Subject: Radio-controlled gel-bead tank for next season

Hello,

We sell toys under our own brand and have them made under contract. We want a radio-controlled toy tank on mecanum wheels, for ages eight and up, which fires soaked gel beads from a turret. We plan 50,000 a year, at about 30 dollars ex works.

It should do at least 1 m/s straight ahead on a hard floor and climb a 10° ramp. The child sets the ride height by hand, without tools, to one of three levels. The highest must lift the body at least 30 mm above the lowest, and the setting must hold in play. At the lowest level it must fit within 360 × 360 × 240 mm. The limit on mass is 1.8 kg.

The turret turns at least 80° each way and fires at least two shots a second. It carries 40 g of our 7 to 8 mm beads. A bead may leave with no more than 0.08 J. Children must be able to fill, empty and rinse the bead store without tools. We also want lamps, sound, a water mist at the back, and a target on the nose that counts hits.

Our 2.4 GHz handset and wrist controller steer it; you don't design those. Our charger takes a 7.4 V pack with an XT30 plug, outside the toy. Reckon with 16 W in play, for half an hour. The battery compartment must open only with a tool, and its fastener must not get lost. EN 71-1 and EN IEC 62115 apply.

It is played with indoors and on dry paving. A child will lean on the middle of the top with 100 N, and will drive it off 100 mm steps.

The maker moulds plastics and assembles by hand. Its moulds take two slides at most, and it has no plastic welding.

Regards,
Product manager, toys

**Design reasoning**

**What the toy has to carry**

I size everything at the 1.8 kg limit, which weighs 17.7 N, or 4.4 N a wheel. The child's 100 N is the larger load. With the turret facing ahead it lands about 10 mm behind the middle, so with axles 112 mm from the middle each rear wheel takes 100 × 122 / 225 / 2 = 27 N more. That makes 32 N on one wheel. With the turret fully aside, one rear wheel gets 4.4 + 100 × 158 / 225 × 168 / 263 = 49 N.

For driving I allow 8 % of the weight as rolling drag, 1.4 N. A 10° ramp adds 17.7 × sin 10° = 3.1 N. On a 95 mm wheel that is 4.5 × 0.0475 / 4 = 0.053 N m each.

**Three ride heights**

I consider wheels on vertical slides and wheels on swinging arms. The wheel's middle stands 62 mm outside the hull. A slide with that overhang binds if its guide is shorter than about 2 × 0.25 × 62 = 31 mm. With its travel, each corner becomes a box some 70 mm tall.

An arm needs only a pivot. Mine is 91 mm from pivot to axle and stands 4, 16.5 or 29° below level. The rise is 91 × (sin 29° − sin 4°) = 38 mm. With the same swing a 70 mm arm gives 29 mm, which is too little.

The arm turns on a hollow 16 mm stub keyed between the hull halves. A sprung pawl in the arm drops into a notched ring on the stub. Standing takes at most 4.4 × 0.091 = 0.4 N m. A stalled wheel pushes with 0.25 / 0.0475 = 5.3 N, up to 92 mm below the pivot, which adds 0.5 N m. The spring presses with about 47 N on 45° flanks, and I estimate that the pawl lets go at 1.5 N m. So it holds in driving, and a child moves it with about 16 N at the axle.

Leaning makes 32 × 0.091 = 2.9 N m, more than the pawl holds. On the upper two levels the arms therefore give way and the body sinks. At the lowest, two lugs on the stub meet the arm shell. Each takes 2.9 / (2 × 0.0095) = 153 N on about 24 mm², or 6 MPa. The stub bends under 32 N × 62 mm, about 8 MPa at the hull's face. With the turret aside these become 10 and 12 MPa; ABS yields at about 40, and the stub's material higher. A landing off a step is much harder than that, so the stub is PA6 with 30 % glass, while the shells stay ABS.

**Drive in the arm**

A motor in the hull would need a row of idlers along 91 mm of arm. I put a 130-size motor across each arm instead, with two leads through the stub. The can is 25 mm long, so its tail needs a bulge on the arm's inner face.

A 10-tooth pinion, two 32/10 cluster gears and a 40-tooth axle gear give 4 × 3.2 × 3.2 = 41 to 1. The motor's 12,500 rpm becomes 305 at the wheel. Rated torque there is 0.06 N m and stall 0.25. On the flat the wheel needs 0.017 N m, which leaves about 284 rpm, or 1.4 m/s.

The steel axle runs in two acetal bushes, 24 mm apart at their middles. Under the worst leaning load the outer one carries about 99 N on 6.5 × 4.6 mm, or 3 MPa. Each wheel has nine TPE rollers on PP cores and steel pins, trapped between two equal ABS plates back to back. Two plate moulds, one of each hand, therefore serve all eight plates.

**Turret and launcher**

Two flywheels could throw the beads, but they need two motors that spin whenever the toy is ready to fire, and the bead's energy follows their speed. A spring-driven air piston needs one motor, and the spring limits the energy. At this price I take the piston.

The spring goes from 4 to 10 N over about 24 mm, which stores 7 × 0.024 = 0.17 J. I estimate 0.04 J at the muzzle. Leaks and bead size could halve that or raise it by half. A sector gear of 7 mm pitch radius draws the piston: 10 × 0.007 = 0.07 N m plus friction, against 0.1 rated. A 180-size motor through 41 to 1 makes three turns, and so three shots, a second.

A bead store in the hull would have to lift beads through the turning joint. I put it on top of the turret, where they fall into the feed port. It costs height, but the top still stands at 207 mm. At 60 % packing 40 g of beads fills 67 cm³; the funnel has about 37 cm² over 20 mm, or 74 cm³, plus its trough. The store unclips for rinsing, and a sliding lid opens two 25 mm fillers.

The turret turns on a 16 mm hub and rides on a 50 mm ring on the deck. The child's push lies 36 mm ahead of the axis, 11 mm outside the ring, so the hub is pulled up with 100 × 11 / 25 = 44 N. A retainer with two screws takes that. The yaw drive uses the wheels' motor again, at 184 to 1 and reduced voltage. Two thin beams in its last gear click over flutes on the hub at about 0.15 N m, so a child can twist the turret without stripping teeth.

**Moulds, metal and bought parts**

At 50,000 a year nearly every piece that isn't bought is moulded. The shells are ABS, 1.6 mm thick (1.9 round the arms), with 1° of draft. Lamp openings are notches that run out at the seam, so they need no slides. Only three moulds have slides: the barrel shroud one, the feed tee and the nozzle two each. With no welding available, 2.6 mm thread-forming screws close the shells, and small ABS trim is cemented.

Pinions and output gears at wheels and launcher are PA6; the cluster gears between them are acetal. One cluster gear serves in 13 places. Funnel and mist tank are PP. The axle is cold-headed, and cylinder and barrel are sawn from aluminium tube.

The pack holds 7.4 × 1.2 = 8.9 Wh. Six motors stalled draw 6 × 1.4 = 8.4 A, so the feed has a 10 A fuse and each motor its own resettable one. One board is to carry radio, bridges and sockets. Only leads of one kind share a plug type. Each wheel motor's plug passes the slot in its stub, and the turret's four-way plug passes its hub.

**Putting it together**

Wheels, arms, launcher, hopper and turret are built as units on the bench. The turret goes into the deck from above and its drive from below. Board, speaker, switch and mist unit go into the lower hull, then the arms are laid in their shoulders. The deck is held 60 mm above its place while its leads are plugged in, and twelve screws close the hull. The wheels come off with one screw each, and the pack through a door in the belly.

**Check against the brief**

- Size: met. 306 × 320 × 207 mm; with the turret turned fully aside the muzzle brings the width to 312.
- Mass: 1.4 kg budgeted. Adding up the pieces gives nearer 1.56, so it must be weighed; both are under 1.8.
- Speed and ramp: met on paper, 1.4 m/s, and 0.053 against 0.06 N m rated. Roller grip is to be tested.
- Ride height: met, three levels and 38 mm. The setting holds in driving on paper. On the upper two levels that target is missed when a child leans on the toy or it lands off a step: the arms fold, the body drops by up to 38 mm, and they must be set again. Before release the pawl must become a positive lock that the child frees by hand, worked out for the leaning load and tested off the steps. The model still has the sprung pawl, not this lock. At the highest level the arm tips come down to 21 mm above the floor.
- Turret and rate: met, 90° each way and three shots a second. I expect about 3 shots in 100 to find no bead, more with small, slick ones; that is to be tested.
- Beads and store: 40 g fits; filling, emptying and rinsing need no tools.
- Bead energy: 0.04 J estimated, to be tested against 0.08.
- Run time: 8.9 / 16 gives 33 minutes, met with a new pack. Below 90 % of its capacity it falls short. A pack of about 1.4 Ah would still do at 80 %; it must be chosen and fitted to the bay before release.
- Charging and door: met. The pack comes out, has an XT30 plug, and lies behind a captive screw.
- Lamps, sound, mist, hit target and 2.4 GHz radio: all fitted but the radio. The board is modelled with its sockets only, so its circuit must still be drawn. The firmware that steers the toy and counts hits is still to be written.
- Leaning: the arms and hub carry it on paper at the middle, at the lowest level. Higher up the arms fold. At the pods' front edge the hub's pull rises to about 280 N. That, the hopper's roof and the deck are to be tested.
- 100 mm steps and both standards: to be tested.
- Cost: not costed, so 30 dollars isn't shown; moulding, bought parts and assembly must be priced. The shared motor, the shared cluster gear, the single launcher motor and the few slides serve it.

One trade-off and one open point remain. Only grease, a collar and the shells' lip keep grit from the gears, which suits dry paving but not sand. The wheels have no encoders, so straight running depends on well-matched motors. They must be paired by speed or trimmed in the firmware, and the drift measured.

design.py (build123d, millimetres) builds the pieces and their assembly, and ends with product, the parts list, where each made piece names the folder of its shop programs. Its other words: bodies: what moves as one, the first standing still; joins: how the copies of a body hold; joints: a tree, each at 0 in the pose drawn; flexible: thin and springy; stops: copies that meet at the end of a range; couples: gears, screws, belts and cables; followers: pushed along until they touch; rolls: how it runs on the floor; springs: their two ends; cables: drawn only; order: each copy with the way it comes from, and how far; show: about six seconds of the product at work; along: threaded on before the wire is fixed; bends: pressed aside as the other moves; yearly: how many are made in a year; spec: the ratings, loads, sizes and flows of such a product; drives: what moves each axis; tools: tool points with their payload; tolerances: datums, sizes and fits that matter, by piece. Part 1 of 4:

FILE: design.py
"""Radio-controlled gel-bead tank on four mecanum wheels, each at the tip of an arm that is set by hand."""

from functools import cache
from math import acos, cos, degrees, inf, pi, radians, sin, sqrt, tan

from build123d import *


# ---- Mouldings and their screws
WALL, DRAFT, PIN_DRAFT, SHUT_OFF = 1.6, 1.0, 0.6, 4  # the last is the lean where a mould's halves shut on each other
CORNER_R, SHARP = WALL / 2, 33  # inside a shell, a corner that turns by more than this angle is rounded
ROOT_R = 0.5  # at the foot of ribs, bosses and raised blocks
SCREW_D, SCREW_LONG, SCREW_MID, SCREW_SHORT, PILOT, SCREW_HOLE = 2.6, 10, 8, 6, 2.05, 2.9
BOSS_D, WELL_D, WELL_BORE, WELL_FLOOR, SPIGOT = 5.2, 8.2, 5.6, 1.8, 1.0
LED_D, LED_HOLE = 3, 3.1

# ---- Stance. Hull, turret and hopper pieces share one frame: x to the left, y rearward, the arm pivots at PIVOT_Z
WHEEL_R, ARM_L, ARM_DROOP, NOTCH_STEP = 47.5, 91, 4, 12.5  # the arms stand 4, 16.5 or 29 degrees below level
PIVOT_Y, PIVOT_Z, ARM_X, WHEEL_X = 21.5, 52, 90, 131.5
LIFT = WHEEL_R + ARM_L * sin(radians(ARM_DROOP)) - PIVOT_Z

# ---- Gear trains: z along the pins, the same heights in arm, launcher and yaw drive
MODULE = 0.6
PINION_TOOTH, SECTOR_TOOTH = (0.35, 0.95, 1.45, 0.03), (0, 0.95, 1.25, 0.07)  # shift, addendum and dedendum in modules; thinned by
WHEEL_TOOTH = (-0.35, 1.2, 1.25, 0.07)  # long, so that the contact ratio stays over 1.15 with all the play taken up
PINION_Z, CLUSTER_Z, OUTPUT_Z, YAW_Z = 10, 32, 40, 56
GEAR_W, PINION_W, GEAR_TOP, GEAR_STEP, END_PLAY = 3.5, 4.5, 15, 4.2, 0.2
PIN_D, GEAR_PIN_L, GEAR_BORE, PIN_EASY, PIN_TIGHT, PIN_BOSS_D = 2, 16, 2.12, 2.08, 1.97, 4.1
PIN_ZONE, CASE_PIN_ZONE = 0.1, 0.14  # position of the gear pins' holes, in the arms and in the launcher
CASE_PIN_EASY = 2.15  # the launcher's lid finds three pins at once
MOTOR_D, MOTOR_FLAT, MOTOR_L, MOTOR_FACE, MOTOR_SHAFT, SHAFT_FLAT = 20, 15, 25, 9.2, 6.3, 0.55  # 130-size can
LONG_MOTOR_L = 32  # 180-size can, for the launcher
CRADLE_WALL, CRADLE_TOP, PINION_AT = 1.3, 2.5, 1.9
CRUSH_W, CAN_GRIP, CAN_LEAD_IN = 0.3, 0.03, (0.4, 3, 10)  # straight crush ribs: width, squeeze a side, and flare, depth and angle of their lead-in
ON_FLATS, ON_DIAGONAL = 90, 35  # bearings of the pairs of crush ribs round the can
ARM_TRAIN = (160, 190, 250)  # bearings from the output gear back to the motor
LAUNCHER_TRAIN = (-5, -10, -10)
YAW_TRAIN = (-125, -100, -10, -5)

# ---- Wheel: z along the axle, outward from the middle
ROLLERS, ROLLER_AT, ROLLER_SKEW = 9, 38.5, 45
TYRE_L, TYRE_END_R, CORE_L, CORE_D, CORE_END_D, ROLLER_BORE, ROLLER_PIN_L = 42, 6.6, 46.5, 9.2, 8.6, 2.14, 52
ROLLER_LAND, PIN_GRIP, SLOT_FLARE = 6, 0.03, 0.5  # half length of the straight bore; squeeze and lead-in of the pin's slot, a side
PLATE_FLOOR, DRUM_R, FLANGE_R, FLANGE_Z, LUG_Z = 1.5, 27, 31, 19, (13, 18, 21)
LUG = [(30.5, 1.5), (42.8, 14.6), (42.2, 18), (40.6, 20.9), (35, 23.6), (20.5, 21.5), (25, 11)]  # faceted
LUG_POCKET = [(28.6, 13.6), (32.6, 16), (34.6, 19.2), (32.6, 20.8), (25.2, 19.6)]
WHEEL_SCREWS, WHEEL_SCREW_R, DOWEL_R, DOWEL_ANGLE = 3, 21, 16, 60
COVER_R, COVER_DISH_Z, SPOKES, HUB_D, HUB_END = 28.5, 16.5, 5, 10.6, -20.5
HEX_AF, HEX_L, HUB_FLOOR = 7, 8, 2.2

# ---- Arm: x from the pivot to the tip, y up, z outward from the seam
ARM_HALF_H, ARM_HALF_W, ARM_WALL, ARM_BEVEL, ARM_ROOT_AT = 21, 18, 1.9, 2.5, 3
ARM_TIP = [(104, 21), (110, 19.5), (118.5, 9.5)]
ARM_SCREWS = [(111, 0), (86, 16), (98, -16), (19, 15.5), (19, -15.5)]
BULGE, BULGE_Z, ARM_PAD = [(27, -18.5), (68, -18.5), (68, -2), (24, -2), (24, -15)], -24, 1.2
PANEL_X, PANEL_W, PANEL_T, PANEL_LEG = (7, 100), 29, 1.3, 6
ARM_STRAPS = [(5, 100, 0.5, 16.9), (28, 53, 1, 18.4)]  # along each edge: from, to, how far it stands under the arm, and out from the seam
CAP_D, CAP_PEG_X = 26, 4.5
STUB_D, STUB_BORE, STUB_SCREW_R, DOG_W = 16, 12.4, 5.5, 5
STUB_SLOT, HUB_SLOT = (7, 5), (10.4, 5)  # pass a two-way and a four-way plug
STOP_R, STOP_HALF, STOP_END = 11, 3, -11.3  # two lugs on the stub: reach, half width, and how far they run into the arm
FOOT, FOOT_X, FOOT_CHAMFER, COLLAR_Z = (22, 16.8), (60, 67.6), 0.5, -20.3
RING_R, RING_Z, RING_T, NOTCH_DEPTH, NOTCH_FLANK = 15, -4.8, 4, 1.3, 45
PAWL_HALF, PAWL_BACK, PAWL_TRAVEL = 4.5, 24, 1.5
DETENT_SPRING = dict(wire=1.2, outer=8, active_coils=5, free_length=17.5, fitted_length=14)  # 47 N; lets go at about 1.5 N m
AXLE_D, JOURNAL_D, AXLE_END, AXLE_TAP, GEAR_HUB = 5, 6.5, -11, 6.6, (-4, 13)
GEAR_RIBS, GEAR_RIB_R, GEAR_RIB_T = 3, 7.6, 1.5  # under the axle gear's web
BUSH_D, BUSH_FLANGE_D, BUSH_FLANGE, BUSH_L, BUSH_PLAY = (8, 8.6), 9.6, 1.2, 4.6, 0.14  # inner and outer bush

# ---- Hull. Plans are the left half, front to rear
FLOOR_Z, DECK_Z, HULL_HALF, WAIST_HALF = 56, 105, 41, 32
HULL_SEAM_SIDE = [(-91, 80), (-89.5, 82), (-63, 85.5), (-39, 88), (-37, 40), (52, 40), (55, 87)]
HULL_SEAM_FRONT = [(49, 64), (60, PIVOT_Z)]
NOSE = [(22, -68), (HULL_HALF, -40)]
BUMPER = [(13, -100), (22.5, -87), (22.5, -50)]
COWL = [(18.5, -92), (41, -63), (41, -23), (32, -16)]
TAIL = [(46, 50.7), (46, 69), (22, 90)]
SIDE_POD = [(28, 28), (44, 28), (47.5, 29.5), (49, 33), (49, 48), (46, 51.5), (28, 51.5)]
CROWN_R, CROWN_Y, CROWN_HALF, CROWN_FALL, COWL_BEVEL = 300, 5, 15, 4, 2.5
DECK_PLATES, DECK_PLATE_H = [(0, 18), (75, 87)], 0.9
ARCH_AT, ARCHES = (-2.5, 92), [(7, 0.6), (5, 1.2)]  # on the waist: radius, and how far each stands out
SHOULDER_HALF, SHOULDER_END, SHOULDER_Z, SHOULDER_KNEE = 14, 69.5, (42, 64), 56
SHOULDER_RIBS = [y + dy for y in (-PIVOT_Y, PIVOT_Y) for dy in (-8, 8)]
SHOULDER_SCREWS = [(55, y, 54) for y in SHOULDER_RIBS]
HULL_SCREWS = [*SHOULDER_SCREWS, (14, -76, 76), (33, 60, 84)]  # x, y and the level where the bosses meet
HEAD_LAMP, TAIL_LAMP, LAMP_RISE, HEAD_FLARE = (19, 5), (13, 12), 0.7, 1.4
GUARD_Y, GUARD_T, GUARD_CORE, GUARD_FOOT, TARGET_Z, NOSE_LED_Z = -96.5, 3.5, 1.3, 81.6, 95, 85.5
BAY, BAY_H, BATTERY, PACK_ROOM, PAD = (-31, 31, -46, -2), 18.8, (52, 30, 16), (53.6, 31.6), (40, 20, 4)  # the foam pad lets the pack swell
DOOR_SCREW, DOOR_BOSS, DOOR_SLIDE, HOOK_X = (0, 4), (7.6, 4.5), 2.3, 18
CAPTIVE_L, CAPTIVE_THREAD, CAPTIVE_WAIST, RETAINER_D, INSERT = 10, 4, 2.2, 5, (4, 4)  # M3
XT30, XT30_AT, LEAD_HOLE = (10.2, 5.2, 10), (4, -40.5), (-28, -16, -43.5, -37.5)  # each half: width, thickness, length when mated
BOARD, BOARD_AT, BOARD_T, BOARD_R, BOARD_HOLE, BOARD_HOLE_D = (52, 56), (0, -30, 83.4), 1.6, 2, (22, 24), 2.7
# JST series: pitch, end margin, width, height of the socket and with its plug, offset of the body from the pins
JST = {"PH": (2, 1.95, 4.5, 6, 8, 0.55), "ZH": (1.5, 1.5, 3.5, 4.5, 5.6, 0.45)}
SUPPLY_PADS, SUPPLY_HOLE = (13.4, 24.6, 4.8), 1.6  # on the board: x, y, pitch
SOCKETS = {  # on the board: series, ways, x, y, turn. Only leads of one kind share a plug: the motors, and the two pairs of lamps
    "switch": ("ZH", 4, 4.6, 23.5, 0), "yaw": ("PH", 2, -3.2, 23.5, 0), "turret": ("PH", 4, -12.3, 23.5, 0),
    "tail": ("ZH", 3, 22.4, 16.2, 90), "rear left": ("PH", 2, 22.4, 9, 90), "front left": ("PH", 2, 22.4, 1.8, 90), "target": ("PH", 5, 22.4, -8.6, 90),
    "mist": ("PH", 3, -22.4, 16.2, 270), "speaker": ("ZH", 2, -22.4, 8.5, 270), "rear right": ("PH", 2, -22.4, 1.8, 270),
    "front right": ("PH", 2, -22.4, -5.4, 270), "head": ("ZH", 3, -22.4, -12.6, 270),
}
SPEAKER_AT, SPEAKER_D, SWITCH_AT, SWITCH_EARS, SWITCH_Z = (4, 32), 28, (-22, 20), 10, 62.6
YAW_Y, YAW_RANGE, YAW_HUB_END, SEAT_R, YAW_STOP_R, FLUTES, FLUTE_R = 46, 90, 85.7, 25, 18.5, 10, 7.45
DECK_RIBS = [(28.8, 31, 94.2), (32.8, 31, 94.2), (YAW_Y, 31, 90.4), (60, 33, 98.4)]  # under the turret: y, half length, lower edge
AERIAL_AT, AERIAL_D, AERIAL_Z = (29, -9), 2.7, (97.5, 103, 114.5)
YAW_BASE = DECK_Z - ARM_HALF_W
TRAY_Z, TRAY_SCREWS = 83.8, [(-24, 6), (-25.5, 33), (25, 14)]
TANK, TANK_AT, TANK_EARS, TANK_EAR_DROP, TANK_EAR_T, TANK_FLANGE = (33, 21, 18), (83, 92.7), 19.5, 5.4, 3, 2  # y and z of its rim's middle
TANK_EAR_Y, FLOOR_EAR_X = 5.5, -4.5  # height of the two side ears, and the place of the one under the floor
SEAL_T, SEAL_SQUEEZE, SEAL_BEAD, SEAL_WEB, DISC_D, DISC_Z, WICK_PRESS = 3.2, 0.8, 1, 1.3, 16, 1, 0.4
MIST_AT, FILL_AT, VENT_D, SPOUT_L, WICK_D = (6, -1), (-7.8, 3.5), 5, 3.2, 6  # on the tank
MIST_WINDOW, TETHER_PEG, TETHER_PEG_D, TETHER_T, PLUG_TAB = (12.4, 100.6), (17.2, 5.7), 2.4, 0.9, 10  # half width and top of the window in the tail

# ---- Turret and hopper
BORE_Z, TURRET_FLOOR, TURRET_TOP, HOPPER_SEAM = 143, 106.5, 169.5, 180
TURRET_SCREWS, TURRET_JOINT, NECK_FLOOR = [(37, -19), (41, 56)], 139, 2.9  # the floor round the hub is thicker
SHROUD_Y, SHROUD_AF, MUZZLE_AF, MUZZLE_L = (-105, -62), 19, 21.5, 8
SHROUD_ROOT = 13  # its length inside the collar
POD_X, POD_Y, POD_TOP, POD_BEVEL, BRIDGE_TOP = (6, 39), (-50, 23), 203, 6, 199
POD_MID = (sum(POD_X) / 2, (TURRET_TOP + POD_TOP) / 2)
DOT_D, DOT_PITCH, DOT_ROW_Z = 7, 9.2, 190.6
TURRET_LED_Y = -47
HOPPER_SCREWS = [(30, -39.5), (29.5, 15.8)]
LEG_AT, LEG_W, LEG_T, LEG_L, LEG_BARB = (20, -10), 8, 1.4, 10.5, 0.5  # the hopper pulls off at about 25 N
FUNNEL_WALL, FUNNEL_RIM, FUNNEL_FALL, TROUGH_HALF, TROUGH_Z, CHUTE_AF = 1.2, 196, 14, 11.5, (155.6, 171.6), 8.8
DRAIN_AT, DRAIN_D = (0, -21), 3
PAD_X, PAD_Y, PAD_H = (13, 32), (-22, 17), 1.8  # the rear pads on the pods are the lid's wings
LID_FRONT, LID_W, LID_T, LID_KNOB_Y, LID_TRAVEL = -42, 10.6, 1.4, -14, 26.5
FILLER, LID_FOAM, LID_SQUEEZE, LID_WASHER_T = (6, 31, -20.5, 4.5), 2, 0.5, 0.8

# ---- Launcher: x rearward along the bore, y up, z to the left
SECTOR_AT, SECTOR_MODULE, SECTOR_Z, SECTOR_TEETH, RACK_Y = (21, -13), 1, 14, 7, -6
CYLINDER_X, CYLINDER_D, CYLINDER_BORE, LEAD_IN = (-25, 9), 18, 16, 0.4
PISTON_X, PISTON_T, PISTON_TRAVEL, SPRING_SPIGOT = (-21, 32), 4, 25.5, 4
NOZZLE_X, NOZZLE_D, NOZZLE_BORE, NOZZLE_PLAY, GROOVE_D = (-43.5, -23.5), 8, 4, 0.16, 6.2
PORT_X, PORT_D, SPOUT_D, SPOUT_END, TEE_WAIST, TEE_KEY = -37, 8.4, 11.6, -50, 28.5, (2.4, 8.6)
BARREL_X, BARREL_D, BARREL_BORE = (-110, -43), 9, 7.3
PISTON_SPRING = dict(wire=0.65, outer=7.4, active_coils=20, free_length=63, fitted_length=48)  # 4 N at rest, 10 N drawn: about 0.04 J at the muzzle
GUIDE_FLANGE = (13, 9.4, 1.7)
TAPPET_Y, TAPPET_Z, TAPPET_STROKE, TAPPET_TRAVEL, FORK_X, FORK_HALF = (-8, -4), (-10.2, -8.4), 10.8, 11.2, (-41.9, -40.5), 1.7
CAM_R, CAM_LEAD, CAM_DWELL, CAM_Z, CAM_DROP, CAM_HUB_D = 8.5, 195, 65, (-7.9, -4.9), 3, 5.2  # the tappet's edge rides on the lobe CAM_DROP above the pin
CAM_RAMP, TAPPET_FILLET = 120, 3  # degrees of the lobe's falling flank; radius between the tappet's bar and its upright
TAPPET_SPRING = dict(wire=0.4, outer=4.6, active_coils=16, free_length=31, fitted_length=21)  # 1.9 N shut, 3.9 N open
TAPPET_ROD, SECTOR_PIN_L, SECTOR_PIN_TOP = (-5.6, -7.5, 2.4), 20, 9.2  # the spring's rod: y, z, width
STIRRER, STIRRER_X = [(-44, 12.6), (-41, 16), (-36, 28), (-34.8, 28), (-37, 16), (-40.5, 12.6)], (4.7, 6.4)  # its outline, and how far right of the bore
CASE_HALF, GEARBOX_HALF, CASE_X, CASE_PEGS = 12, 19.6, (-29, 83.5), (-8, 78)
CLICK_PEGS, CLICK_Z, CLICK_ANGLE, CLICK_DEPTH = [(41.6, -27.2), (48, -27.2)], (3.65, 6.05), -68.5, 0.7
CASE_SCREWS = [(-15, -13.6), (11, -25.5), (35, 9), (75.5, -9.8)]

CUT, KEEP = Mode.SUBTRACT, Mode.INTERSECT
SIDES = (1, -1)


# ======== Sketch and feature helpers
def polar(r, angle, at=(0, 0)):
    return at[0] + r * cos(radians(angle)), at[1] + r * sin(radians(angle))


def rect(x0, x1, y0, y1):
    return [(x0, y0), (x1, y0), (x1, y1), (x0, y1)]


def octagon(w, h, corner, at=(0, 0)):
    a, b = w / 2, h / 2
    quarter = [(a, corner - b), (a, b - corner), (a - corner, b), (corner - a, b)]
    return [(at[0] + s * x, at[1] + s * y) for s in SIDES for x, y in quarter]


def both(half):
    """An outline from its half on the +x side."""
    return half + [(-x, y) for x, y in reversed(half) if x]


def over(half):
    """An outline from its half on the +y side."""
    return half + [(x, -y) for x, y in reversed(half) if y]


def flip(points, sx=1, sy=1):
    return [(sx * x, sy * y) for x, y in points]


def anticlockwise(points):
    return points if sum(a[0] * b[1] - a[1] * b[0] for a, b in zip(points, points[1:] + points[:1])) > 0 else points[::-1]


def inset(points, by):
    """The outline with every edge moved inward."""
    points, moved = anticlockwise(points), []
    for before, corner, after in zip(points[-1:] + points[:-1], points, points[1:] + points[:1]):
        a, b = (Vector(corner) - Vector(before)).normalized(), (Vector(after) - Vector(corner)).normalized()
        reach = by / (1 + a.dot(b))
        moved.append((corner[0] - (a.Y + b.Y) * reach, corner[1] + (a.X + b.X) * reach))
    return moved


def prism(points, z0, z1, lean=0.0, bevel=0.0):
    """The outline at z0, extruded to z1, drafted toward z1 and bevelled there."""
    way = 1 if z1 > z0 else -1
    with BuildPart() as body:
        with BuildSketch(foot := Plane((0, 0, z0), x_dir=(1, 0, 0), z_dir=(0, 0, way))):
            Polygon(*anticlockwise(flip(points, 1, way)), align=None)
        extrude(amount=abs(z1 - z0))
        if lean:
            draft(body.faces().filter_by(Plane.XY, reverse=True), foot, lean)
        if bevel > 0.2:
            chamfer(body.faces().sort_by(Axis.Z)[-(way > 0)].edges(), bevel)
    return body.part


def across(points, plane, start=-200, end=200):
    """A side profile (Plane.YZ, from x to x) or a front profile (Plane.XZ, from y to y)."""
    way = sum(plane.z_dir)
    return plane.location * prism(points, way * start, way * end)


def rib(points, root, tip, lean=PIN_DRAFT):
    """A rib that has this outline at its tip and thickens toward its root."""
    return prism(inset(points, -abs(tip - root) * tan(radians(lean))), root, tip, lean)


def post(at, d, root, tip, lean=PIN_DRAFT):
    """A boss or core pin that is d across at its tip and thickens toward its root."""
    h, plane = abs(tip - root), Plane((*at, tip), z_dir=(0, 0, root - tip))
    return Solid.make_cone(d / 2, d / 2 + h * tan(radians(lean)), h, plane) if lean else Solid.make_cylinder(d / 2, h, plane)


def rod(at, d, z0, z1):
    return post(at, d, z0, z1, 0)


def turned(profile):
    """A profile of (r, z), revolved about z."""
    with BuildPart() as body:
        with BuildSketch(Plane.XZ):
            Polygon(*profile, align=None)
        revolve(axis=Axis.Z)
    return body.part


def rounded(room, mouth, radius=CORNER_R):
    """The room with its sharp edges filleted, so that the walls round it meet without a notch. It is open upward (1) or downward (-1)."""
    normals = {}
    for face in room.faces():
        for edge in face.edges():
            normals.setdefault(edge, []).append(face.normal_at(edge @ 0.5))
    sharp = [edge for edge, (a, b) in normals.items() if a.get_angle(b) > SHARP and max(mouth * a.Z, mouth * b.Z) < 0.5]
    cramped = {end for edge in room.edges() if edge.length < CORNER_R / 4 for end in edge.vertices()}  # no room for the radius to run out
    with BuildPart() as body:
        add(room.fillet(radius, [edge for edge in sharp if cramped.isdisjoint(edge.vertices())]))
    return body.part


def block(plan, seam, end, wall=0.0, side=None, front=None, bevel=0.0, past=2, roof=None):
    """Half of a faceted body: its plan at the seam, drafted toward its end and trimmed to a side and a front profile, or a roof.
    With wall, the room inside it, which is rounded behind a full wall. It starts past the seam, where it is cut off later."""
    way = 1 if end > seam else -1
    past += bool(wall)
    with BuildPart() as body:
        add(prism(inset(plan, wall - past * tan(radians(DRAFT))), seam - way * past, end - way * wall, DRAFT, 0 if wall else bevel))
        for profile, plane in ((side, Plane.YZ), (front, Plane.XZ)):
            if profile:
                add(across(inset(profile, wall), plane), mode=KEEP)
        if roof:
            add(roof, mode=KEEP)
    return rounded(body.part, -way, max(CORNER_R, 0.75 * bevel)) if wall == WALL else body.part


def under(line, floor=-100):
    """A profile of all that lies under this line; above(): of all that lies over it."""
    return [(-150, floor), (-150, line[0][1]), *line, (150, line[-1][1]), (150, floor)]


def above(line):
    return under(line, 300)


def beyond(z, way):
    """All that lies above (1) or below (-1) the level z."""
    return prism(rect(-190, 190, -190, 190), z, z + way * 150)


def pair(shape):
    return [shape, shape.mirror(Plane.YZ)]


def hollow(room, standing):
    """Hollows the piece in hand, and leaves its ribs and bosses standing."""
    add(room.cut(*standing), mode=CUT)


def rooted(room, standing, mouth=inf):
    """The room less these ribs and bosses, with a radius at their roots. Some pass out of it at the level of its mouth."""
    core = room.cut(*standing)
    return core.fillet(ROOT_R, [edge for edge in new_edges(room, *standing, combined=core) if abs(edge.center().Z - mouth) > 0.01])


def blend(shapes, wall=0.0):
    """Adds blocks to the outside in hand, with a radius in the creases; with wall, they only widen a room."""
    add(shapes)
    if not wall:
        fillet(edges(Select.NEW), ROOT_R)


def tips(shapes, zone):
    """What the ribs and bosses have in this zone, past the seam."""
    return [solid for shape in shapes if (tip := shape & zone) for solid in tip.solids()]


def boss(at, joint, root):
    return post(at, BOSS_D, root, joint)


def pilot(at, joint, end):
    """A cored hole for a thread-forming screw; it tapers through its size 6 below the mouth."""
    return post(at, PILOT + 2 * (6 - abs(end - joint)) * tan(radians(PIN_DRAFT)), joint - (1 if end > joint else -1), end)


def web(at, bearing, root, tip, reach=5):
    """Joins a boss to the wall beside it."""
    return Pos(*at) * Rot(0, 0, bearing) * rib(rect(0, reach, -2.2, 2.2), root, tip)


def well_post(at, joint, root):
    """The tube that a screw is sunk in; its rim takes the end of the other shell's boss."""
    return post(at, WELL_D, root, joint + (SPIGOT if joint > root else -SPIGOT))


def well(at, joint, root):
    way = 1 if joint > root else -1
    return [post(at, WELL_BORE, root, joint - way * WELL_FLOOR), rod(at, SCREW_HOLE, joint - way * (WELL_FLOOR + 1), joint)]


def well_seat(at, joint, root):
    return rod(at, BOSS_D + 0.35, joint, joint + (2 if joint > root else -2))


# ======== Gears
def teeth(count, form, module=MODULE, only=None):
    """Involute teeth at 20 degrees, the first on +x; with only, a sector of so many."""
    (shift, addendum, dedendum, thinned), pressure, pitch = form, radians(20), module * count / 2
    base, tip, root = pitch * cos(pressure), pitch + module * (addendum + shift), pitch - module * (dedendum - shift)
    involute = lambda a: tan(a) - a
    half = lambda r: degrees((pi / 2 + 2 * shift * tan(pressure) - thinned / module) / count + involute(pressure) - involute(acos(min(base / r, 1))))
    foot, last = max(base, root), (only or count) - 1
    with BuildSketch() as outline:
        with BuildLine():
            for k in range(last + 1):
                mid, following = 360 * k / count, 360 * (k + 1) / count if k < last else 360
                for s in SIDES:
                    ThreePointArc(*(polar(r, mid + s * half(r)) for r in (foot, (2 * foot + tip) / 3, tip)))
                    if base > root:
                        Line(polar(root, mid + s * half(root)), polar(base, mid + s * half(base)))
                Line(polar(tip, mid - half(tip)), polar(tip, mid + half(tip)))
                ThreePointArc(polar(root, mid + half(root)), polar(root, (mid + following) / 2), polar(root, following - half(root)))
        make_face()
    return outline.sketch


def train(output_at, output_teeth, bearings):
    """Centres from the output gear back to the motor, each with the turn that puts its teeth in mesh."""
    stages, driven = [(output_at, 0)], output_teeth
    for bearing in bearings:
        at, turn = stages[-1]
        stages.append((polar(MODULE * (driven + PINION_Z) / 2, bearing, at), bearing + 180 + 180 / PINION_Z - (turn - bearing) * driven / PINION_Z))
        driven = CLUSTER_Z
    return stages


def gear_top(stage):
    """Top face of the cluster gear that is this many meshes from the motor (0 is the first)."""
    return GEAR_TOP - stage * GEAR_STEP


def pin_top(stage):
    return min(gear_top(stage) + 4, GEAR_TOP + 2)


def clusters(stages):
    """(stage, centre, turn) of each cluster gear of a train, the motor's first."""
    return [(k, at, turn) for k, (at, turn) in enumerate(stages[-2:0:-1])]


ARM_GEARS = train((ARM_L, 0), OUTPUT_Z, ARM_TRAIN)
LAUNCHER_GEARS = train(SECTOR_AT, OUTPUT_Z, LAUNCHER_TRAIN)
YAW_GEARS = train((0, YAW_Y), YAW_Z, YAW_TRAIN)
OUTPUT_TOP, MOTOR_BACK = gear_top(2), MOTOR_FACE - MOTOR_L
CLUSTER_W = GEAR_W + PINION_W


def make_pinion():
    with BuildPart() as pinion:
        extrude(teeth(PINION_Z, PINION_TOOTH), PINION_W - END_PLAY)
        add(turned([(0, 0), (1.25, 0), (PIN_D / 2 - 0.03, 0.3), (PIN_D / 2 - 0.03, PINION_W), (0, PINION_W)]) - prism(rect(SHAFT_FLAT, 2, -2, 2), 0.4,
            PINION_W), mode=CUT)
    return pinion.part


def make_cluster_gear():
    with BuildPart() as gear:
        extrude(teeth(CLUSTER_Z, WHEEL_TOOTH), -GEAR_W)
        add(turned([(2.8, 0), (3, -1.7), (6.8, -1.7), (7, 0)]), mode=CUT)
        extrude(Pos(0, 0, -CLUSTER_W) * teeth(PINION_Z, PINION_TOOTH), PINION_W)
        add(rod((0, 0), GEAR_BORE, -CLUSTER_W, 0), mode=CUT)
    return gear.part


def make_axle_gear():
    """Ribs tie the web to the hub; the gate lies on the end of one, clear of the bushes."""
    with BuildPart() as gear:
        extrude(Pos(0, 0, OUTPUT_TOP) * teeth(OUTPUT_Z, WHEEL_TOOTH), -GEAR_W)
        add(turned([(4.4, OUTPUT_TOP), (4.5, OUTPUT_TOP - 1.5), (9.2, OUTPUT_TOP - 1.5), (9.4, OUTPUT_TOP)]), mode=CUT)
        add([post((0, 0), 8.4, OUTPUT_TOP - 2, end) for end in GEAR_HUB])
        low, high, r = *GEAR_HUB, AXLE_D / 2
        add(round_wheel(rib(rect(r, GEAR_RIB_R, -GEAR_RIB_T / 2, GEAR_RIB_T / 2), OUTPUT_TOP - 2, low), GEAR_RIBS))
        add(turned([(0, low), (r + 0.2, low), (r + 0.05, low + 9), (r - 0.04, low + 9.3), (r - 0.04, high - 0.4), (r + 0.3, high), (0, high)]), mode=CUT)
    return gear.part


TERMINAL_SLOT = rect(-13, -8, -3.2, 3.2)


def can_section(grow=0.0):
    with BuildSketch() as section:
        Circle(MOTOR_D / 2 + grow)
        Rectangle(2 * MOTOR_D, MOTOR_FLAT + 2 * grow, mode=KEEP)
    return section.sketch


def crush_ribs(back, bearings):
    """Pairs of narrow, straight ribs that grip the can, so that it can't rock its pinion out of mesh."""
    flare, depth, angle = CAN_LEAD_IN
    with BuildPart() as ribs:
        add([Rot(0, 0, bearing) * rib(rect(-12, 12, -CRUSH_W / 2, CRUSH_W / 2), back, CRADLE_TOP - 1) for bearing in bearings])
        extrude(Pos(0, 0, back) * can_section(-CAN_GRIP), CRADLE_TOP - back, mode=CUT)
        extrude(Pos(0, 0, CRADLE_TOP) * Rot(180, 0, 0) * can_section(flare), depth, taper=angle, mode=CUT)
    return ribs.part


@cache
def cradle_parts(floor, back=MOTOR_BACK, bearings=(ON_FLATS, ON_DIAGONAL)):
    """The motor's pocket, down to this floor: its outside, and its bore with ribs and a slot for the terminals."""
    lean = (CRADLE_TOP - floor) * tan(radians(DRAFT))
    mouth, seat = Plane((0, 0, CRADLE_TOP), z_dir=(0, 0, -1), x_dir=(1, 0, 0)), CRADLE_TOP - back
    with BuildPart() as outside:
        extrude(Pos(0, 0, floor - WALL) * can_section(CRADLE_WALL + 2 * lean - 0.1), CRADLE_TOP - floor + WALL, taper=DRAFT)
    with BuildPart() as bore:
        extrude(mouth * can_section(lean + 0.1), CRADLE_TOP - floor, taper=DRAFT)
        for strip in (rect(-0.5, 0.5, -12, 12), rect(-12, 12, 5.4, 6.2), rect(-12, 12, -6.2, -5.4)):  # ribs that centre the can, and ledges under it
            add(rib(strip, floor - 1, CRADLE_TOP - 1), mode=CUT)
        add(rod((0, 0), 10.2, floor, back))
        extrude(mouth * can_section(0.02 + seat * tan(radians(PIN_DRAFT))), seat, taper=PIN_DRAFT)
        add(rib(TERMINAL_SLOT, CRADLE_TOP, back))
        add(crush_ribs(back, bearings), mode=CUT)
    return outside.part, bore.part


def cradle(place, floor, back=MOTOR_BACK):
    outside, bore = cradle_parts(floor, back)
    return place * (outside - bore)


def motor_stops(place, roof):
    """Two posts of the lid that bear on the motor's face, on the side away from the first gear."""
    return [place * post(at, 3, roof, MOTOR_FACE) for at in ((-7, -3), (7, -3))]


def pin_bosses(stages, floor, roof, easy_d=PIN_EASY):
    """Bosses under and over each cluster gear, and their holes: the pin is tight in the lower one."""
    lower, upper, tight, easy = [], [], [], []
    for k, at, _ in clusters(stages):
        lower.append(post(at, PIN_BOSS_D, floor, gear_top(k) - CLUSTER_W - END_PLAY))
        upper.append(post(at, PIN_BOSS_D, roof, gear_top(k) + END_PLAY))
        tight += pin_hole(at, PIN_TIGHT, gear_top(k) - CLUSTER_W - END_PLAY, pin_top(k) - GEAR_PIN_L)
        easy += pin_hole(at, easy_d, gear_top(k) + END_PLAY, pin_top(k) + 0.1)
    return lower, upper, tight, easy


def pin_hole(at, d, mouth, end):
    way = 1 if end > mouth else -1
    return [Pos(*at) * turned([(0, mouth), (d / 2 + 0.25, mouth), (d / 2, mouth + way * 0.3), (d / 2, end), (0, end)])]


def coil(spring):
    with BuildPart() as tube:
        with BuildSketch():
            Circle(spring["outer"] / 2)
            Circle(spring["outer"] / 2 - spring["wire"], mode=CUT)
        extrude(amount=spring["fitted_length"])
    return tube.part


# ======== Wheel
def make_roller_core():
    with BuildPart() as core:
        with BuildSketch(Plane.XZ):
            end = CORE_L / 2
            Polygon(*over([(ROLLER_BORE / 2, ROLLER_LAND), (ROLLER_BORE / 2 + 0.16, end), (CORE_END_D / 2 - 0.6, end), (CORE_END_D / 2, end - 0.6),
                (CORE_D / 2, 0)]), align=None)
        revolve(axis=Axis.Z)
    return core.part


def make_roller_tyre():
    """A barrel whose flank follows the wheel's circle, with the line of its mould round the middle."""
    end, crown = TYRE_L / 2, WHEEL_R - ROLLER_AT
    sweep_r = (end**2 + (crown - TYRE_END_R) ** 2) / (2 * (crown - TYRE_END_R))
    flank = lambda z: (crown - sweep_r + sqrt(sweep_r**2 - z**2), z)
    with BuildPart() as tyre:
        with BuildSketch(Plane.XZ):
            with BuildLine():
                ThreePointArc(flank(0.3), flank(end / 2), flank(end))
                ThreePointArc(flank(-0.3), flank(-end / 2), flank(-end))
                Polyline(flank(0.3), (crown - 0.2, 0), flank(-0.3))
                Polyline(flank(end), (0, end), (0, -end), flank(-end))
            make_face()
        revolve(axis=Axis.Z)
        add([make_roller_core(), rod((0, 0), 2 * ROLLER_BORE, -CORE_L / 2, CORE_L / 2)], mode=CUT)
    return tyre.part


def round_wheel(shape, count=ROLLERS):
    return [Rot(0, 0, 360 * k / count) * shape for k in range(count)]


def roller_room():
    """Clears a lug by 0.6 for the end of its roller, which runs off at 45 degrees and can cock by 0.2 on its pin."""
    axis = Pos(ROLLER_AT, 0, 0) * Rot(-ROLLER_SKEW, 0, 0)
    with BuildPart() as room:
        for rings in (((9, 10.3), (TYRE_L / 2 + 0.8, 7.8)), ((15, 5.4), (CORE_L / 2 + 0.3, 5.2))):
            corners = [(axis * Pos(*polar(r, 22.5 + 45 * k), along)).position for along, r in rings for k in range(8)]
            centre = sum(corners, Vector()) / len(corners)
            ConvexPolyhedron(corners + [centre + (corner - centre) * 1.1 - Vector(0, 0, 12) for corner in corners])
    return room.part


def pin_slot():
    """Grips the pin's end, so that the rollers stay in the first plate; its flared mouth finds the pin as the second comes down."""
    end, r = ROLLER_PIN_L / 2 + 0.1, PIN_D / 2 + 0.06
    corner = lambda along, aside: ((along + aside) / sqrt(2), (along - aside) / sqrt(2))
    slot = [corner(end - 9, -r), corner(end, -r), corner(end, r), (corner(end, r)[0] + 0.15, LUG_Z[0] - 3)]
    half, knee = PIN_D / 2 - PIN_GRIP, corner(CORE_L / 2, r)[1]
    section = both([(half + 2 * SLOT_FLARE, LUG_Z[0] - 3.5), (half, knee), (half, LUG_Z[2])])
    return Pos(ROLLER_AT, 0) * (across(slot, Plane.YZ) & across(section, Plane.XZ))


def plate_dish():
    return turned([(0, PLATE_FLOOR), (DRUM_R - 2.4, PLATE_FLOOR), (DRUM_R - WALL, PLATE_FLOOR + 0.8), (DRUM_R - 0.6, FLANGE_Z), (0, FLANGE_Z)])


def lug_pockets():
    return round_wheel(prism(LUG_POCKET, LUG_Z[2], LUG_Z[0] + WALL, 4))


@cache
def make_right_hand_wheel_plate():
    """Two of these, back to back, trap the roller pins in the slots of their lugs."""
    low, seam, high = LUG_Z
    with BuildPart() as lug:
        add(prism(LUG, seam, low, 4))
        add(prism(LUG, seam, high, 32))
        add([roller_room(), pin_slot()], mode=CUT)
    with BuildPart() as plate:
        add(turned([(0, 0), (DRUM_R - 1, 0), (DRUM_R, 1), (DRUM_R + 0.9, seam - 2), (FLANGE_R - 0.1, seam - 1.6), (FLANGE_R, seam),
            (FLANGE_R - 0.6, FLANGE_Z), (0, FLANGE_Z)]))
        add(round_wheel(lug.part))
        add([plate_dish(), post((0, 0), 2 * COVER_R + 0.4, high + 1, FLANGE_Z, 3), *lug_pockets()], mode=CUT)
        with PolarLocations(WHEEL_SCREW_R, WHEEL_SCREWS):
            Cylinder(SCREW_HOLE / 2, 2 * PLATE_FLOOR, mode=CUT)
        Cylinder(HUB_D / 2 + 0.35, 2 * PLATE_FLOOR, mode=CUT)
        add(post(polar(DOWEL_R, DOWEL_ANGLE), 2.7, 0, -PLATE_FLOOR, 3))
        add(rod(polar(DOWEL_R, -DOWEL_ANGLE), 3, 0, PLATE_FLOOR), mode=CUT)
    return plate.part


def make_left_hand_wheel_plate():
    return mirror(make_right_hand_wheel_plate(), Plane.XZ)


def cover_well():
    return post((0, 0), 6, FLANGE_Z + 2, HUB_END + HEX_L + HUB_FLOOR)


def make_wheel_cover():
    """Five-spoke cover. Its hub takes the axle, and its bosses take the screws that close the wheel."""
    dish, rim = COVER_DISH_Z, FLANGE_Z + 0.1
    with BuildPart() as cover:
        with BuildSketch(Plane.XZ):
            with BuildLine():
                ThreePointArc((COVER_R, rim), (COVER_R - 1.6, rim + 2.2), (COVER_R - 4, rim + 2))
                Polyline((COVER_R - 4, rim + 2), (23.6, rim), (22.4, rim), (21.4, dish), (0, dish), (0, dish - WALL), (24.6, dish - WALL),
                    (25.6, rim), (COVER_R, rim))
            make_face()
        revolve(axis=Axis.Z)
        add([post((0, 0), HUB_D - 0.4, dish - 1, HUB_END), post((0, 0), 9.6, dish - 1, rim + 1, 5)])
        for s in SIDES:
            add(round_wheel(prism(flip([(4, 0.9), (22.6, 3.9), (22.4, 6.2), (4, 2.9)], 1, s), dish - 0.5, rim + 0.3, 8), SPOKES))
        add(round_wheel(prism(over([(10, 0.6), (22.6, 1.7)]), dish - 0.5, rim - 0.6, 5), SPOKES))
        add(round_wheel(prism(over([(-8, 1.3), (-18, 4.8)]), dish - WALL, dish), SPOKES), mode=CUT)
        screws = [polar(WHEEL_SCREW_R, 360 * k / WHEEL_SCREWS) for k in range(WHEEL_SCREWS)]
        add([boss(at, PLATE_FLOOR, dish - 1) for at in screws])
        add([pilot(at, PLATE_FLOOR, dish - WALL) for at in screws], mode=CUT)
        socket = [polar((HEX_AF + 0.05) / sqrt(3), 60 * k) for k in range(6)]
        add([cover_well(), rib(socket, HUB_END, HUB_END + HEX_L), rod((0, 0), 3.3, HUB_END, 0)], mode=CUT)
    return cover.part


HEX_Z = WHEEL_X - ARM_X + HUB_END


def make_axle():
    """Cold-headed; cross-knurled under its gear, which stops on the journal's shoulder, and tapped M3 for the wheel's screw."""
    with BuildPart() as axle:
        add(turned([(0, AXLE_END), (AXLE_D / 2 - 0.4, AXLE_END), (AXLE_D / 2, AXLE_END + 0.4), (AXLE_D / 2, GEAR_HUB[1]),
            (JOURNAL_D / 2, GEAR_HUB[1]), (JOURNAL_D / 2, HEX_Z), (0, HEX_Z)]))
        with BuildSketch(Plane.XY.offset(HEX_Z)):
            RegularPolygon(HEX_AF / 2, 6, major_radius=False)
        extrude(amount=HEX_L)
        top = HEX_Z + HEX_L
        add(turned([(0, top), (1.5, top), (1.5, top - AXLE_TAP), (1.25, top - AXLE_TAP), (1.25, top - AXLE_TAP - 1.4), (0, top - AXLE_TAP - 2.15)]), mode=CUT)
    return axle.part


def flanged_bush(shaft, d):
    r, bore, rim = d / 2, (shaft + BUSH_PLAY) / 2, BUSH_FLANGE_D / 2
    with BuildPart() as bush:
        with BuildSketch(Plane.XZ):
            Polygon((bore + 0.3, -BUSH_FLANGE), (rim, -BUSH_FLANGE), (rim, 0), (r, 0), (r - 0.05, BUSH_L - 0.4), (r - 0.35, BUSH_L),
                (bore + 0.1, BUSH_L), (bore, BUSH_L - 0.1), (bore, 0.3 - BUSH_FLANGE), align=None)
        revolve(axis=Axis.Z)
    return bush.part


def make_axle_bush():
    return flanged_bush(AXLE_D, BUSH_D[0])


def make_journal_bush():
    return flanged_bush(JOURNAL_D, BUSH_D[1])


# ======== Arm. Hand A is rear left and front right; hand B is its mirror image
BUSH_SEATS = (GEAR_HUB[0] - END_PLAY - BUSH_FLANGE, GEAR_HUB[1] + END_PLAY + BUSH_FLANGE)
ARM_MOTOR = Pos(*ARM_GEARS[-1][0])
SPRING_SEAT = PAWL_BACK + DETENT_SPRING["fitted_length"]
SPRING_Z = RING_Z + RING_T / 2


def arm_outline(by=0.0):
    r = ARM_HALF_H - by
    tip = inset(over([(-50, ARM_HALF_H), *ARM_TIP]), by)[1:-1]
    with BuildSketch() as outline:
        with BuildLine():
            Polyline((ARM_ROOT_AT, -r), *tip, (ARM_ROOT_AT, r))
            ThreePointArc((ARM_ROOT_AT, r), (ARM_ROOT_AT - r, 0), (ARM_ROOT_AT, -r))
        make_face()
        if by > WALL:  # the room inside has round corners
            fillet(outline.vertices().filter_by_position(Axis.X, ARM_L, 2 * ARM_L), 3)
    return outline.sketch


def arm_half(way, wall=0.0, floor=0.0):
    with BuildPart() as body:
        extrude(Rot(90 - 90 * way, 0, 0) * arm_outline(wall), ARM_HALF_W - floor, taper=DRAFT)
        chamfer(body.faces().sort_by(Axis.Z)[-(way > 0)].edges(), ARM_BEVEL - 0.6 * wall)
    return body.part


def tip_relief(way):
    """Half of the hexagon and gable on the tip's face."""
    # The gable stands only as proud as the mould can strip
    tip, shapes = ARM_TIP[-1][0], ((0.6, [(-6, 0), (-3, 5.4), (3, 5.4), (6, 0)]), (1.1, [(-3.4, 0), (-1.7, 3), (1.7, 3), (3.4, 0)]),
        (0.2, [(7.2, 0), (3.6, 7.2), (-4.5, 7.2), (-4.5, 8.2), (4.6, 8.2), (8.6, 0)]))
    return [Pos(tip, 0) * Rot(0, -way * DRAFT, 0) * across(flip([(y, z or -1) for y, z in outline], 1, way), Plane.YZ, -1, proud) & beyond(0, way)
        for proud, outline in shapes]


def edge_straps(way):
    """The steps in the arm's upper and lower edges."""
    return [block(rect(x0, x1, y0, y1), 0, way * out, bevel=1, past=0) for x0, x1, under_arm, out in ARM_STRAPS
        for y0, y1 in ((ARM_HALF_H - 4, ARM_HALF_H - 0.1), (-ARM_HALF_H - under_arm, 4 - ARM_HALF_H))]


def bush_seat(k, end):
    """The tapered seat of the inner (0) or outer (1) bush, which is 0.06 tight in it."""
    mouth = BUSH_SEATS[k]
    return post((ARM_L, 0), BUSH_D[k] - 0.06 - 2 * abs(end - mouth) * tan(radians(PIN_DRAFT)), mouth, end)


def panel_slots():
    halves = lambda slot: [rib(slot, 0, s * (PANEL_LEG / 2 + 0.1), SHUT_OFF) for s in SIDES]
    return [half for x in (PANEL_X[0] + 0.8, PANEL_X[1] - 0.8) for half in halves(rect(x - 0.95, x + 0.95, ARM_HALF_H - 3, ARM_HALF_H + 1))]


def stop_recesses(root, grow=0.0):
    """The room in which the stub's two lugs swing; its flanks are the arm's stops. With grow, the wall round it."""
    low, high, side = ARM_DROOP, ARM_DROOP + 2 * NOTCH_STEP, STOP_HALF + 0.04 + grow
    reach = STOP_R + 0.4 + grow
    flank = lambda r, angle, way: polar(side, angle + way * 90, polar(sqrt(r**2 - side**2), angle))
    outline = [flank(STUB_D / 2 - 1, low, -1), flank(reach, low, -1), *(polar(reach, low + k * NOTCH_STEP) for k in range(3)), flank(reach, high, 1),
        flank(STUB_D / 2 - 1, high, 1)]
    return round_wheel(rib(outline, root, STOP_END + END_PLAY + grow), 2)


@cache
def arm_inner_skin():
    face = -ARM_HALF_W
    with BuildPart() as skin:
        add([arm_half(-1), *tip_relief(-1), *edge_straps(-1)])
        add(block(BULGE, face + 2, BULGE_Z, bevel=1, past=0))
        add(post((0, 0), 25, face + 1, COLLAR_Z, 20))
        add(prism([(76, -17.5), (107, -17.5), (113, -9), (103, -2), (103, 2), (113, 9), (107, 12), (82, 12), (78, 17.5), (70, 17.5), (70, 9),
            (76, 3)], face + 0.5, face - ARM_PAD, 15))
        add([prism(pad, face + 0.5, face - 0.8, 15) for pad in (rect(26, 44, 2, 14), [(47, 8), (66, 8), (66, 14), (47, 14)])])
        add(post((54, 3), 5, face + 0.5, face - 0.8, 15))
        add([prism([(x, -16), (x + 1.4, -16), (x + 3.9, -10.2), (x + 1.4, -4.5), (x, -4.5), (x + 2.5, -10.2)], BULGE_Z, BULGE_Z + 0.5)
            for x in (32, 40, 48)], mode=CUT)
        add([cut for at in ARM_SCREWS for cut in well(at, 0, BULGE_Z)], mode=CUT)
        add([post((0, 0), STUB_D + 0.2, COLLAR_Z, RING_Z - END_PLAY), *stop_recesses(COLLAR_Z)], mode=CUT)
    return skin.part

@cache
def make_arm_inner_shell_a():
    floor, root = WALL - ARM_HALF_W, BULGE_Z
    lower, _, tight, _ = pin_bosses(ARM_GEARS, floor - 1, 20)
    first = clusters(ARM_GEARS)[0][1]
    ramp = under([(SPRING_SEAT, -0.1), (SPRING_SEAT + 4.2, 6)])  # shortens the spring as it is pushed down to its seat
    tip_well, *side_wells = (well_post(at, 0, root) for at in ARM_SCREWS)
    loaded = [
        post((0, 0), STUB_D + 3.8, floor - 1, RING_Z - END_PLAY),
        *stop_recesses(floor - 1, 2.2),
        rib(rect(16.5, PAWL_BACK - 0.5, -0.7, 0.7), floor - 1, RING_Z - 0.1),
        rib(rect(PAWL_BACK + PAWL_TRAVEL + 0.7, SPRING_SEAT + 1, -0.6, 0.6), root, SPRING_Z - 4.1),
        rib(rect(SPRING_SEAT + 0.08, SPRING_SEAT + 1.7, -5.4, 5.4), root, 0),
        post((ARM_L, 0), BUSH_D[0] + 3, floor - 1, BUSH_SEATS[0]),
        *lower,
        *side_wells,
    ]
    inside = [
        *(rib(flip(rect(RING_R + 0.2, PAWL_BACK + 0.5, PAWL_HALF + 0.15, PAWL_HALF + 2.2), 1, s), floor - 1, RING_Z + RING_T) for s in SIDES),
        # Ties from the pawl's guides to the screw wells
        *(rib(flip(rect(x, x + 1.3, PAWL_HALF + 1, 14), 1, s), floor - 1, RING_Z + RING_T - 0.3) for x in (16.6, 21) for s in SIDES),
        *(rib(flip(rect(PAWL_BACK + PAWL_TRAVEL + 0.6, SPRING_SEAT + 1, 4.2, 5.4), 1, s), root, 0) for s in SIDES),
        rib(rect(PAWL_BACK + PAWL_TRAVEL + 0.8, SPRING_SEAT + 1, -5, -2), root, floor),
        rib(rect(SPRING_SEAT + 0.3, SPRING_SEAT + 5, -1, 1), root, 5.5) & across(ramp, Plane.XZ),
        rib(rect(SPRING_SEAT + 1, SPRING_SEAT + 17, -0.75, 0.45), floor - 1, -0.3),
        cradle(ARM_MOTOR, BULGE_Z + WALL - 0.5),
        ARM_MOTOR * rib(rect(-6.5, 6.5, -11, -8.6), floor - 1, -0.2),
        rib(rect(first[0] - 0.6, first[0] + 0.6, first[1] - 3.6, first[1]), floor - 1, CRADLE_TOP - 3),
        tip_well,
    ]
    with BuildPart() as shell:
        add(arm_inner_skin())
        hollow(rooted(arm_half(-1, ARM_WALL, WALL) + block(BULGE, floor + 1, BULGE_Z, WALL, past=0), loaded, 0), inside)
        add(tips(loaded + inside, arm_half(1, ARM_WALL - 0.2)))
        extrude(arm_outline(1) - arm_outline(ARM_WALL), 1.2)  # the lip
        add([bush_seat(0, BUSH_SEATS[0] - BUSH_L - 0.2), post((ARM_L, 0), BUSH_D[0] - 1, BUSH_SEATS[0], floor)], mode=CUT)
        add([*tight, *(well_seat(at, 0, root) for at in ARM_SCREWS), *panel_slots()], mode=CUT)
    return shell.part


@cache
def arm_outer_skin():
    face = ARM_HALF_W
    top = face + ARM_PAD
    with BuildPart() as skin:
        add([arm_half(1), *tip_relief(1), *edge_straps(1)])
        add(prism([(0, -14), (66, -16), (70, -11), (70, 11), (66, 16), (31, 15), (28, 11.5), (19, 11.5), (16, 14.5), (0, 14)], face - 0.5, top, 15))
        add(post((0, 0), CAP_D + 2, face - 0.5, top, 15))
        add(post((ARM_L, 0), HUB_D + 3.8, face - 0.5, face + 8) - post((ARM_L, 0), HUB_D + 0.8, face + 9, face))  # keeps grit from the axle
        for s in SIDES:
            add(prism(flip([(38, 8.5), (56, 8.5), (56, 11.5), (40, 11.5)], 1, s), top, face), mode=CUT)
            add(prism(flip([(15, 2.6), (27, 2.6), (29, 4.4), (36, 4.4), (38, 2.6), (60, 2.6), (60, 3.4), (38.4, 3.4), (36.4, 5.2), (33, 5.2),
                (35.5, 13), (34.6, 13), (32, 5.2), (28.6, 5.2), (26.6, 3.4), (15, 3.4)], 1, s), top, top - 0.5), mode=CUT)
        add(prism(octagon(6, 4, 1.4, (32.5, 0)), top, top - 0.5), mode=CUT)
        add([rod((s * CAP_PEG_X, 0), 3.1, top, face - WALL) for s in SIDES], mode=CUT)
    return skin.part


@cache
def make_arm_outer_shell_a():
    roof = ARM_HALF_W - WALL
    _, upper, _, easy = pin_bosses(ARM_GEARS, -20, roof + 1)
    inside = [
        rib(rect(16.5, PAWL_BACK - 0.5, -0.7, 0.7), roof + 1, RING_Z + RING_T + 0.15),
        rib(rect(PAWL_BACK + 1, SPRING_SEAT - 0.3, -0.7, 0.7), roof + 1, SPRING_Z + 4.1),
        post((ARM_L, 0), BUSH_D[1] + 3, roof + 1, BUSH_SEATS[1]),
        *motor_stops(ARM_MOTOR, roof + 1),
        *upper,
        *(web((x, y), 90 if y > 0 else -90, roof + 1, 1.5) for x, y in ARM_SCREWS if y),
    ]
    with BuildPart() as shell:
        add(arm_outer_skin())
        hollow(rooted(arm_half(1, ARM_WALL, WALL), inside, 0), [boss(at, 0, roof + 1) for at in ARM_SCREWS])
        add(inside[0] & beyond(0, -1))
        extrude(arm_outline(0.9) - arm_outline(ARM_WALL + 0.1), 1.3, mode=CUT)  # takes the lip
        add([*easy, bush_seat(1, ARM_HALF_W), *(pilot(at, 0, roof - 1) for at in ARM_SCREWS), *panel_slots()], mode=CUT)
    return shell.part


def make_arm_inner_shell_b():
    return mirror(make_arm_inner_shell_a(), Plane.XZ)


def make_arm_outer_shell_b():
    return mirror(make_arm_outer_shell_a(), Plane.XZ)


def make_arm_panel():
    """Lies on the arm; its two feet are caught in the seam."""
    (x0, x1), half, sole = PANEL_X, PANEL_W / 2, -ARM_WALL - 0.1
    with BuildPart() as panel:
        add(prism(over([(x0, half - 2), (x0 + 2, half), (44, half), (46, half + 1), (66, half + 1), (68, half), (x1 - 12, half), (x1 - 12, half - 4),
            (x1 - 6, half - 4), (x1 - 6, half), (x1, half - 0.5)]), 0, PANEL_T, 20))
        add(prism(over([(x0 + 5, 0), (x0 + 11, 6.5), (x1 - 14, 6.5), (x1 - 8, 0)]), PANEL_T, PANEL_T + 0.4, 30))
        for x, way in ((x0, -1), (x1, 1)):
            foot = [(x, 0), (x, sole), (x + way * 2.5, sole), (x + way * 2.5, sole - 1.2), (x - way * 1.5, sole - 1.2), (x - way * 1.6, 0)]
            add(across(foot, Plane.XZ, -PANEL_LEG / 2, PANEL_LEG / 2))
    return panel.part


def make_pivot_cap():
    r = CAP_D / 2
    with BuildPart() as cap:
        add(turned([(r - 1.7, 0), (r + 0.6, 0), (r, 1.6), (r - 0.5, 2), (r - 1.4, 2)]))
        add(prism(over([(-8.6, 0), (-5.6, 4.2), (5.6, 4.2), (8.6, 0)]), 0, 2, 10))
        add([prism(rect(1 - r, r - 1, -0.6, 0.6), 0, 1.1), prism(rect(-0.6, 0.6, 1 - r, r - 1), 0, 1)])
        add([prism([(-3.8, s * 5.4), (3.8, s * 5.4), (0, s * 11)], 0, 1.8, 8) for s in SIDES])
        add([prism([(-1.5, s * 6.6), (1.5, s * 6.6), (0, s * 8.8)], 1.2, 1.8) for s in SIDES], mode=CUT)
        with BuildSketch(Plane.XY.offset(2)):
            SlotOverall(10, 2.6)
        extrude(amount=-0.5, mode=CUT)
        add([rod((s * 3.6, 0), 1.2, 1, 2) for s in SIDES] + pair(prism(rect(r - 1.6, r + 1, -0.5, 0.5), 1.4, 2)), mode=CUT)
        add([Pos(s * CAP_PEG_X, 0) * turned([(0, 0), (1.5, 0), (1.5, -2.6), (1.2, -3), (0, -3)]) for s in SIDES])
    return cap.part


def wire_slot(size):
    return octagon(*size, 0.4)


def spindle_end(end, root, slot):
    """The bore of a stub or hub from its root, with two screw bosses on its end wall; and the holes in that wall."""
    way = 1 if end > root else -1
    screws = [(0, s * STUB_SCREW_R) for s in SIDES]
    bore = post((0, 0), STUB_BORE, root, end - way * 2) - [post(at, 4.6, end, end - way * 9) for at in screws]
    return bore, [prism(wire_slot(slot), end - way * 2.5, end), *(pilot(at, end, end - way * 9) for at in screws)]


def dogs(grow, height):
    return [prism(flip(rect(5.2 - grow, 7.4 + grow, -DOG_W / 2 - grow, DOG_W / 2 + grow), s), RING_Z, RING_Z + height) for s in SIDES]


def make_pivot_stub():
    inner, outer = (x - ARM_X for x in FOOT_X)
    bore, holes = spindle_end(RING_Z, outer - 2, STUB_SLOT)
    foot, root = octagon(*FOOT, 1.5), outer - FOOT_CHAMFER
    with BuildPart() as stub:
        add(prism(foot, root, inner, PIN_DRAFT))
        add(prism(foot, root, outer, 45))  # the chamfer clears the hull's rounded corner
        add(prism(inset(octagon(*FOOT, 2.5), 1.8), inner, outer - 2, DRAFT), mode=CUT)
        add(post((0, 0), STUB_D, root, RING_Z))
        add(rib(octagon(2 * STOP_R - 0.4, 2 * STOP_HALF, 0.3), root, STOP_END))
        add([bore, *holes], mode=CUT)
        add(dogs(0, 3))
    return stub.part


def make_detent_ring():
    """Three notches for the pawl, four times over, so that it fits either hand any way round."""
    flank = tan(radians(NOTCH_FLANK))
    with BuildPart() as ring:
        with BuildSketch(Plane.XY.offset(RING_Z)):
            Circle(RING_R)
            for first in (ARM_DROOP, -ARM_DROOP - 2 * NOTCH_STEP, 180 + ARM_DROOP, 180 - ARM_DROOP - 2 * NOTCH_STEP):
                with PolarLocations(RING_R - NOTCH_DEPTH, 3, first, 2 * NOTCH_STEP, endpoint=True):
                    Polygon((0, 0), (2, -2 * flank), (2, 2 * flank), align=None, mode=CUT)
            Polygon(*wire_slot(STUB_SLOT), align=None, mode=CUT)
            with PolarLocations(STUB_SCREW_R, 2, 90):
                Circle(SCREW_HOLE / 2, mode=CUT)
        extrude(amount=RING_T)
        add(dogs(0.06, RING_T), mode=CUT)
    return ring.part


def make_detent_pawl():
    nose, flank = RING_R - NOTCH_DEPTH, tan(radians(NOTCH_FLANK))
    with BuildPart() as pawl:
        with BuildSketch(Plane.XY.offset(RING_Z)):
            Polygon(*over([(PAWL_BACK + 1, 1.2), (PAWL_BACK, 1.8), (PAWL_BACK, PAWL_HALF), (nose + 1.6, PAWL_HALF), (nose + 1.6, 1.6 * flank),
                (nose + 0.25, 0.25 * flank)]), align=None)
        extrude(amount=RING_T)
    return pawl.part


def make_detent_spring():
    return coil(DETENT_SPRING)


# ======== Hull
def left_and_right(points):
    return [(s * x, *rest) for x, *rest in points for s in SIDES]


@cache
def over_seam():
    """All that lies over the seam between the hull halves: high at nose and tail, and down to the pivots between."""
    front = [(-x, z) for x, z in reversed(HULL_SEAM_FRONT)] + HULL_SEAM_FRONT
    return across(above(HULL_SEAM_SIDE), Plane.YZ) & across(above(front), Plane.XZ)


def ridge(line):
    """A front profile from its half on the +x side."""
    return [(-x, z) for x, z in reversed(line)] + line


def shoulder_plan(y):
    return rect(24, SHOULDER_END, y - SHOULDER_HALF, y + SHOULDER_HALF)


def journal_holes():
    """Openings in the shoulders' ends for each stub and its two lugs."""
    (inner, outer), reach, half = (SHOULDER_END - 2.2, SHOULDER_END + 1), STOP_R + 0.15, STOP_HALF + 0.3
    lugs = both([(reach, -half), (reach + half * tan(radians(SHUT_OFF)), 0), (reach, half)])
    return [Plane.YZ.location * Pos(y, PIVOT_Z) * (rod((0, 0), STUB_D + 0.5, s * inner, s * outer) + prism(lugs, s * inner, s * outer))
        for y in (-PIVOT_Y, PIVOT_Y) for s in SIDES]


def foot_ribs(root, tip):
    """Ribs that close the pocket for each stub's foot."""
    return [rib(flip(rect(FOOT_X[0] - 1.6, FOOT_X[0] - 0.2, 8, 13), s, t), root, tip).moved(Pos(0, y)) for y in (-PIVOT_Y, PIVOT_Y) for s in SIDES
        for t in SIDES]


def tub(wall):
    low = SHOULDER_Z[0]
    with BuildPart() as body:
        add(block(both([*NOSE, (HULL_HALF, 64)]), 64, FLOOR_Z, wall, side=above([(50, FLOOR_Z - 1), (66, 66)]),
            front=above(ridge([(33, FLOOR_Z - 1), (43, 63)])), past=26))
        add(block(both(BUMPER), 80, FLOOR_Z, wall, side=above([(-101, 70), (-97, 67), (-85, 67), (-63, FLOOR_Z - 1)]),
            front=above(ridge([(18, FLOOR_Z - 1), (24, 61)])), past=10))
        add(block(both(TAIL), 87, 58, wall, side=above([(49, 59), (74, 66), (92, 81)]), front=above(ridge([(34, 57), (48, 70)])), past=3))
        add(pair(block(SIDE_POD, 64, 60, wall, bevel=1.5)))
        add(block(both([(20, -82), (32, -67), (33, -62)]), 82, 79, wall, bevel=1.5, past=4))
        for y in (-PIVOT_Y, PIVOT_Y):
            add(pair(block(shoulder_plan(y), PIVOT_Z, low, wall, front=above([(26, 61), (SHOULDER_KNEE + 1.5, low - 1)]), bevel=1.1, past=14)))
    return body.part


def battery_room():
    """The pack's room between flat walls, and before it a pocket for its plug and the slack of the leads."""
    top, end, side = FLOOR_Z + BAY_H, BAY[0] + PACK_ROOM[0] + 0.5, BAY[3] - PACK_ROOM[1] - 0.5
    walls = [rect(BAY[0] - 1, 15, side - 1.2, side), rect(end, end + 1.2, BAY[3] - 16, BAY[3] + 1)]
    return rooted(rounded(prism(rect(*BAY), FLOOR_Z, top, DRAFT), -1), [rib(wall, top + 1, FLOOR_Z + 1) for wall in walls])
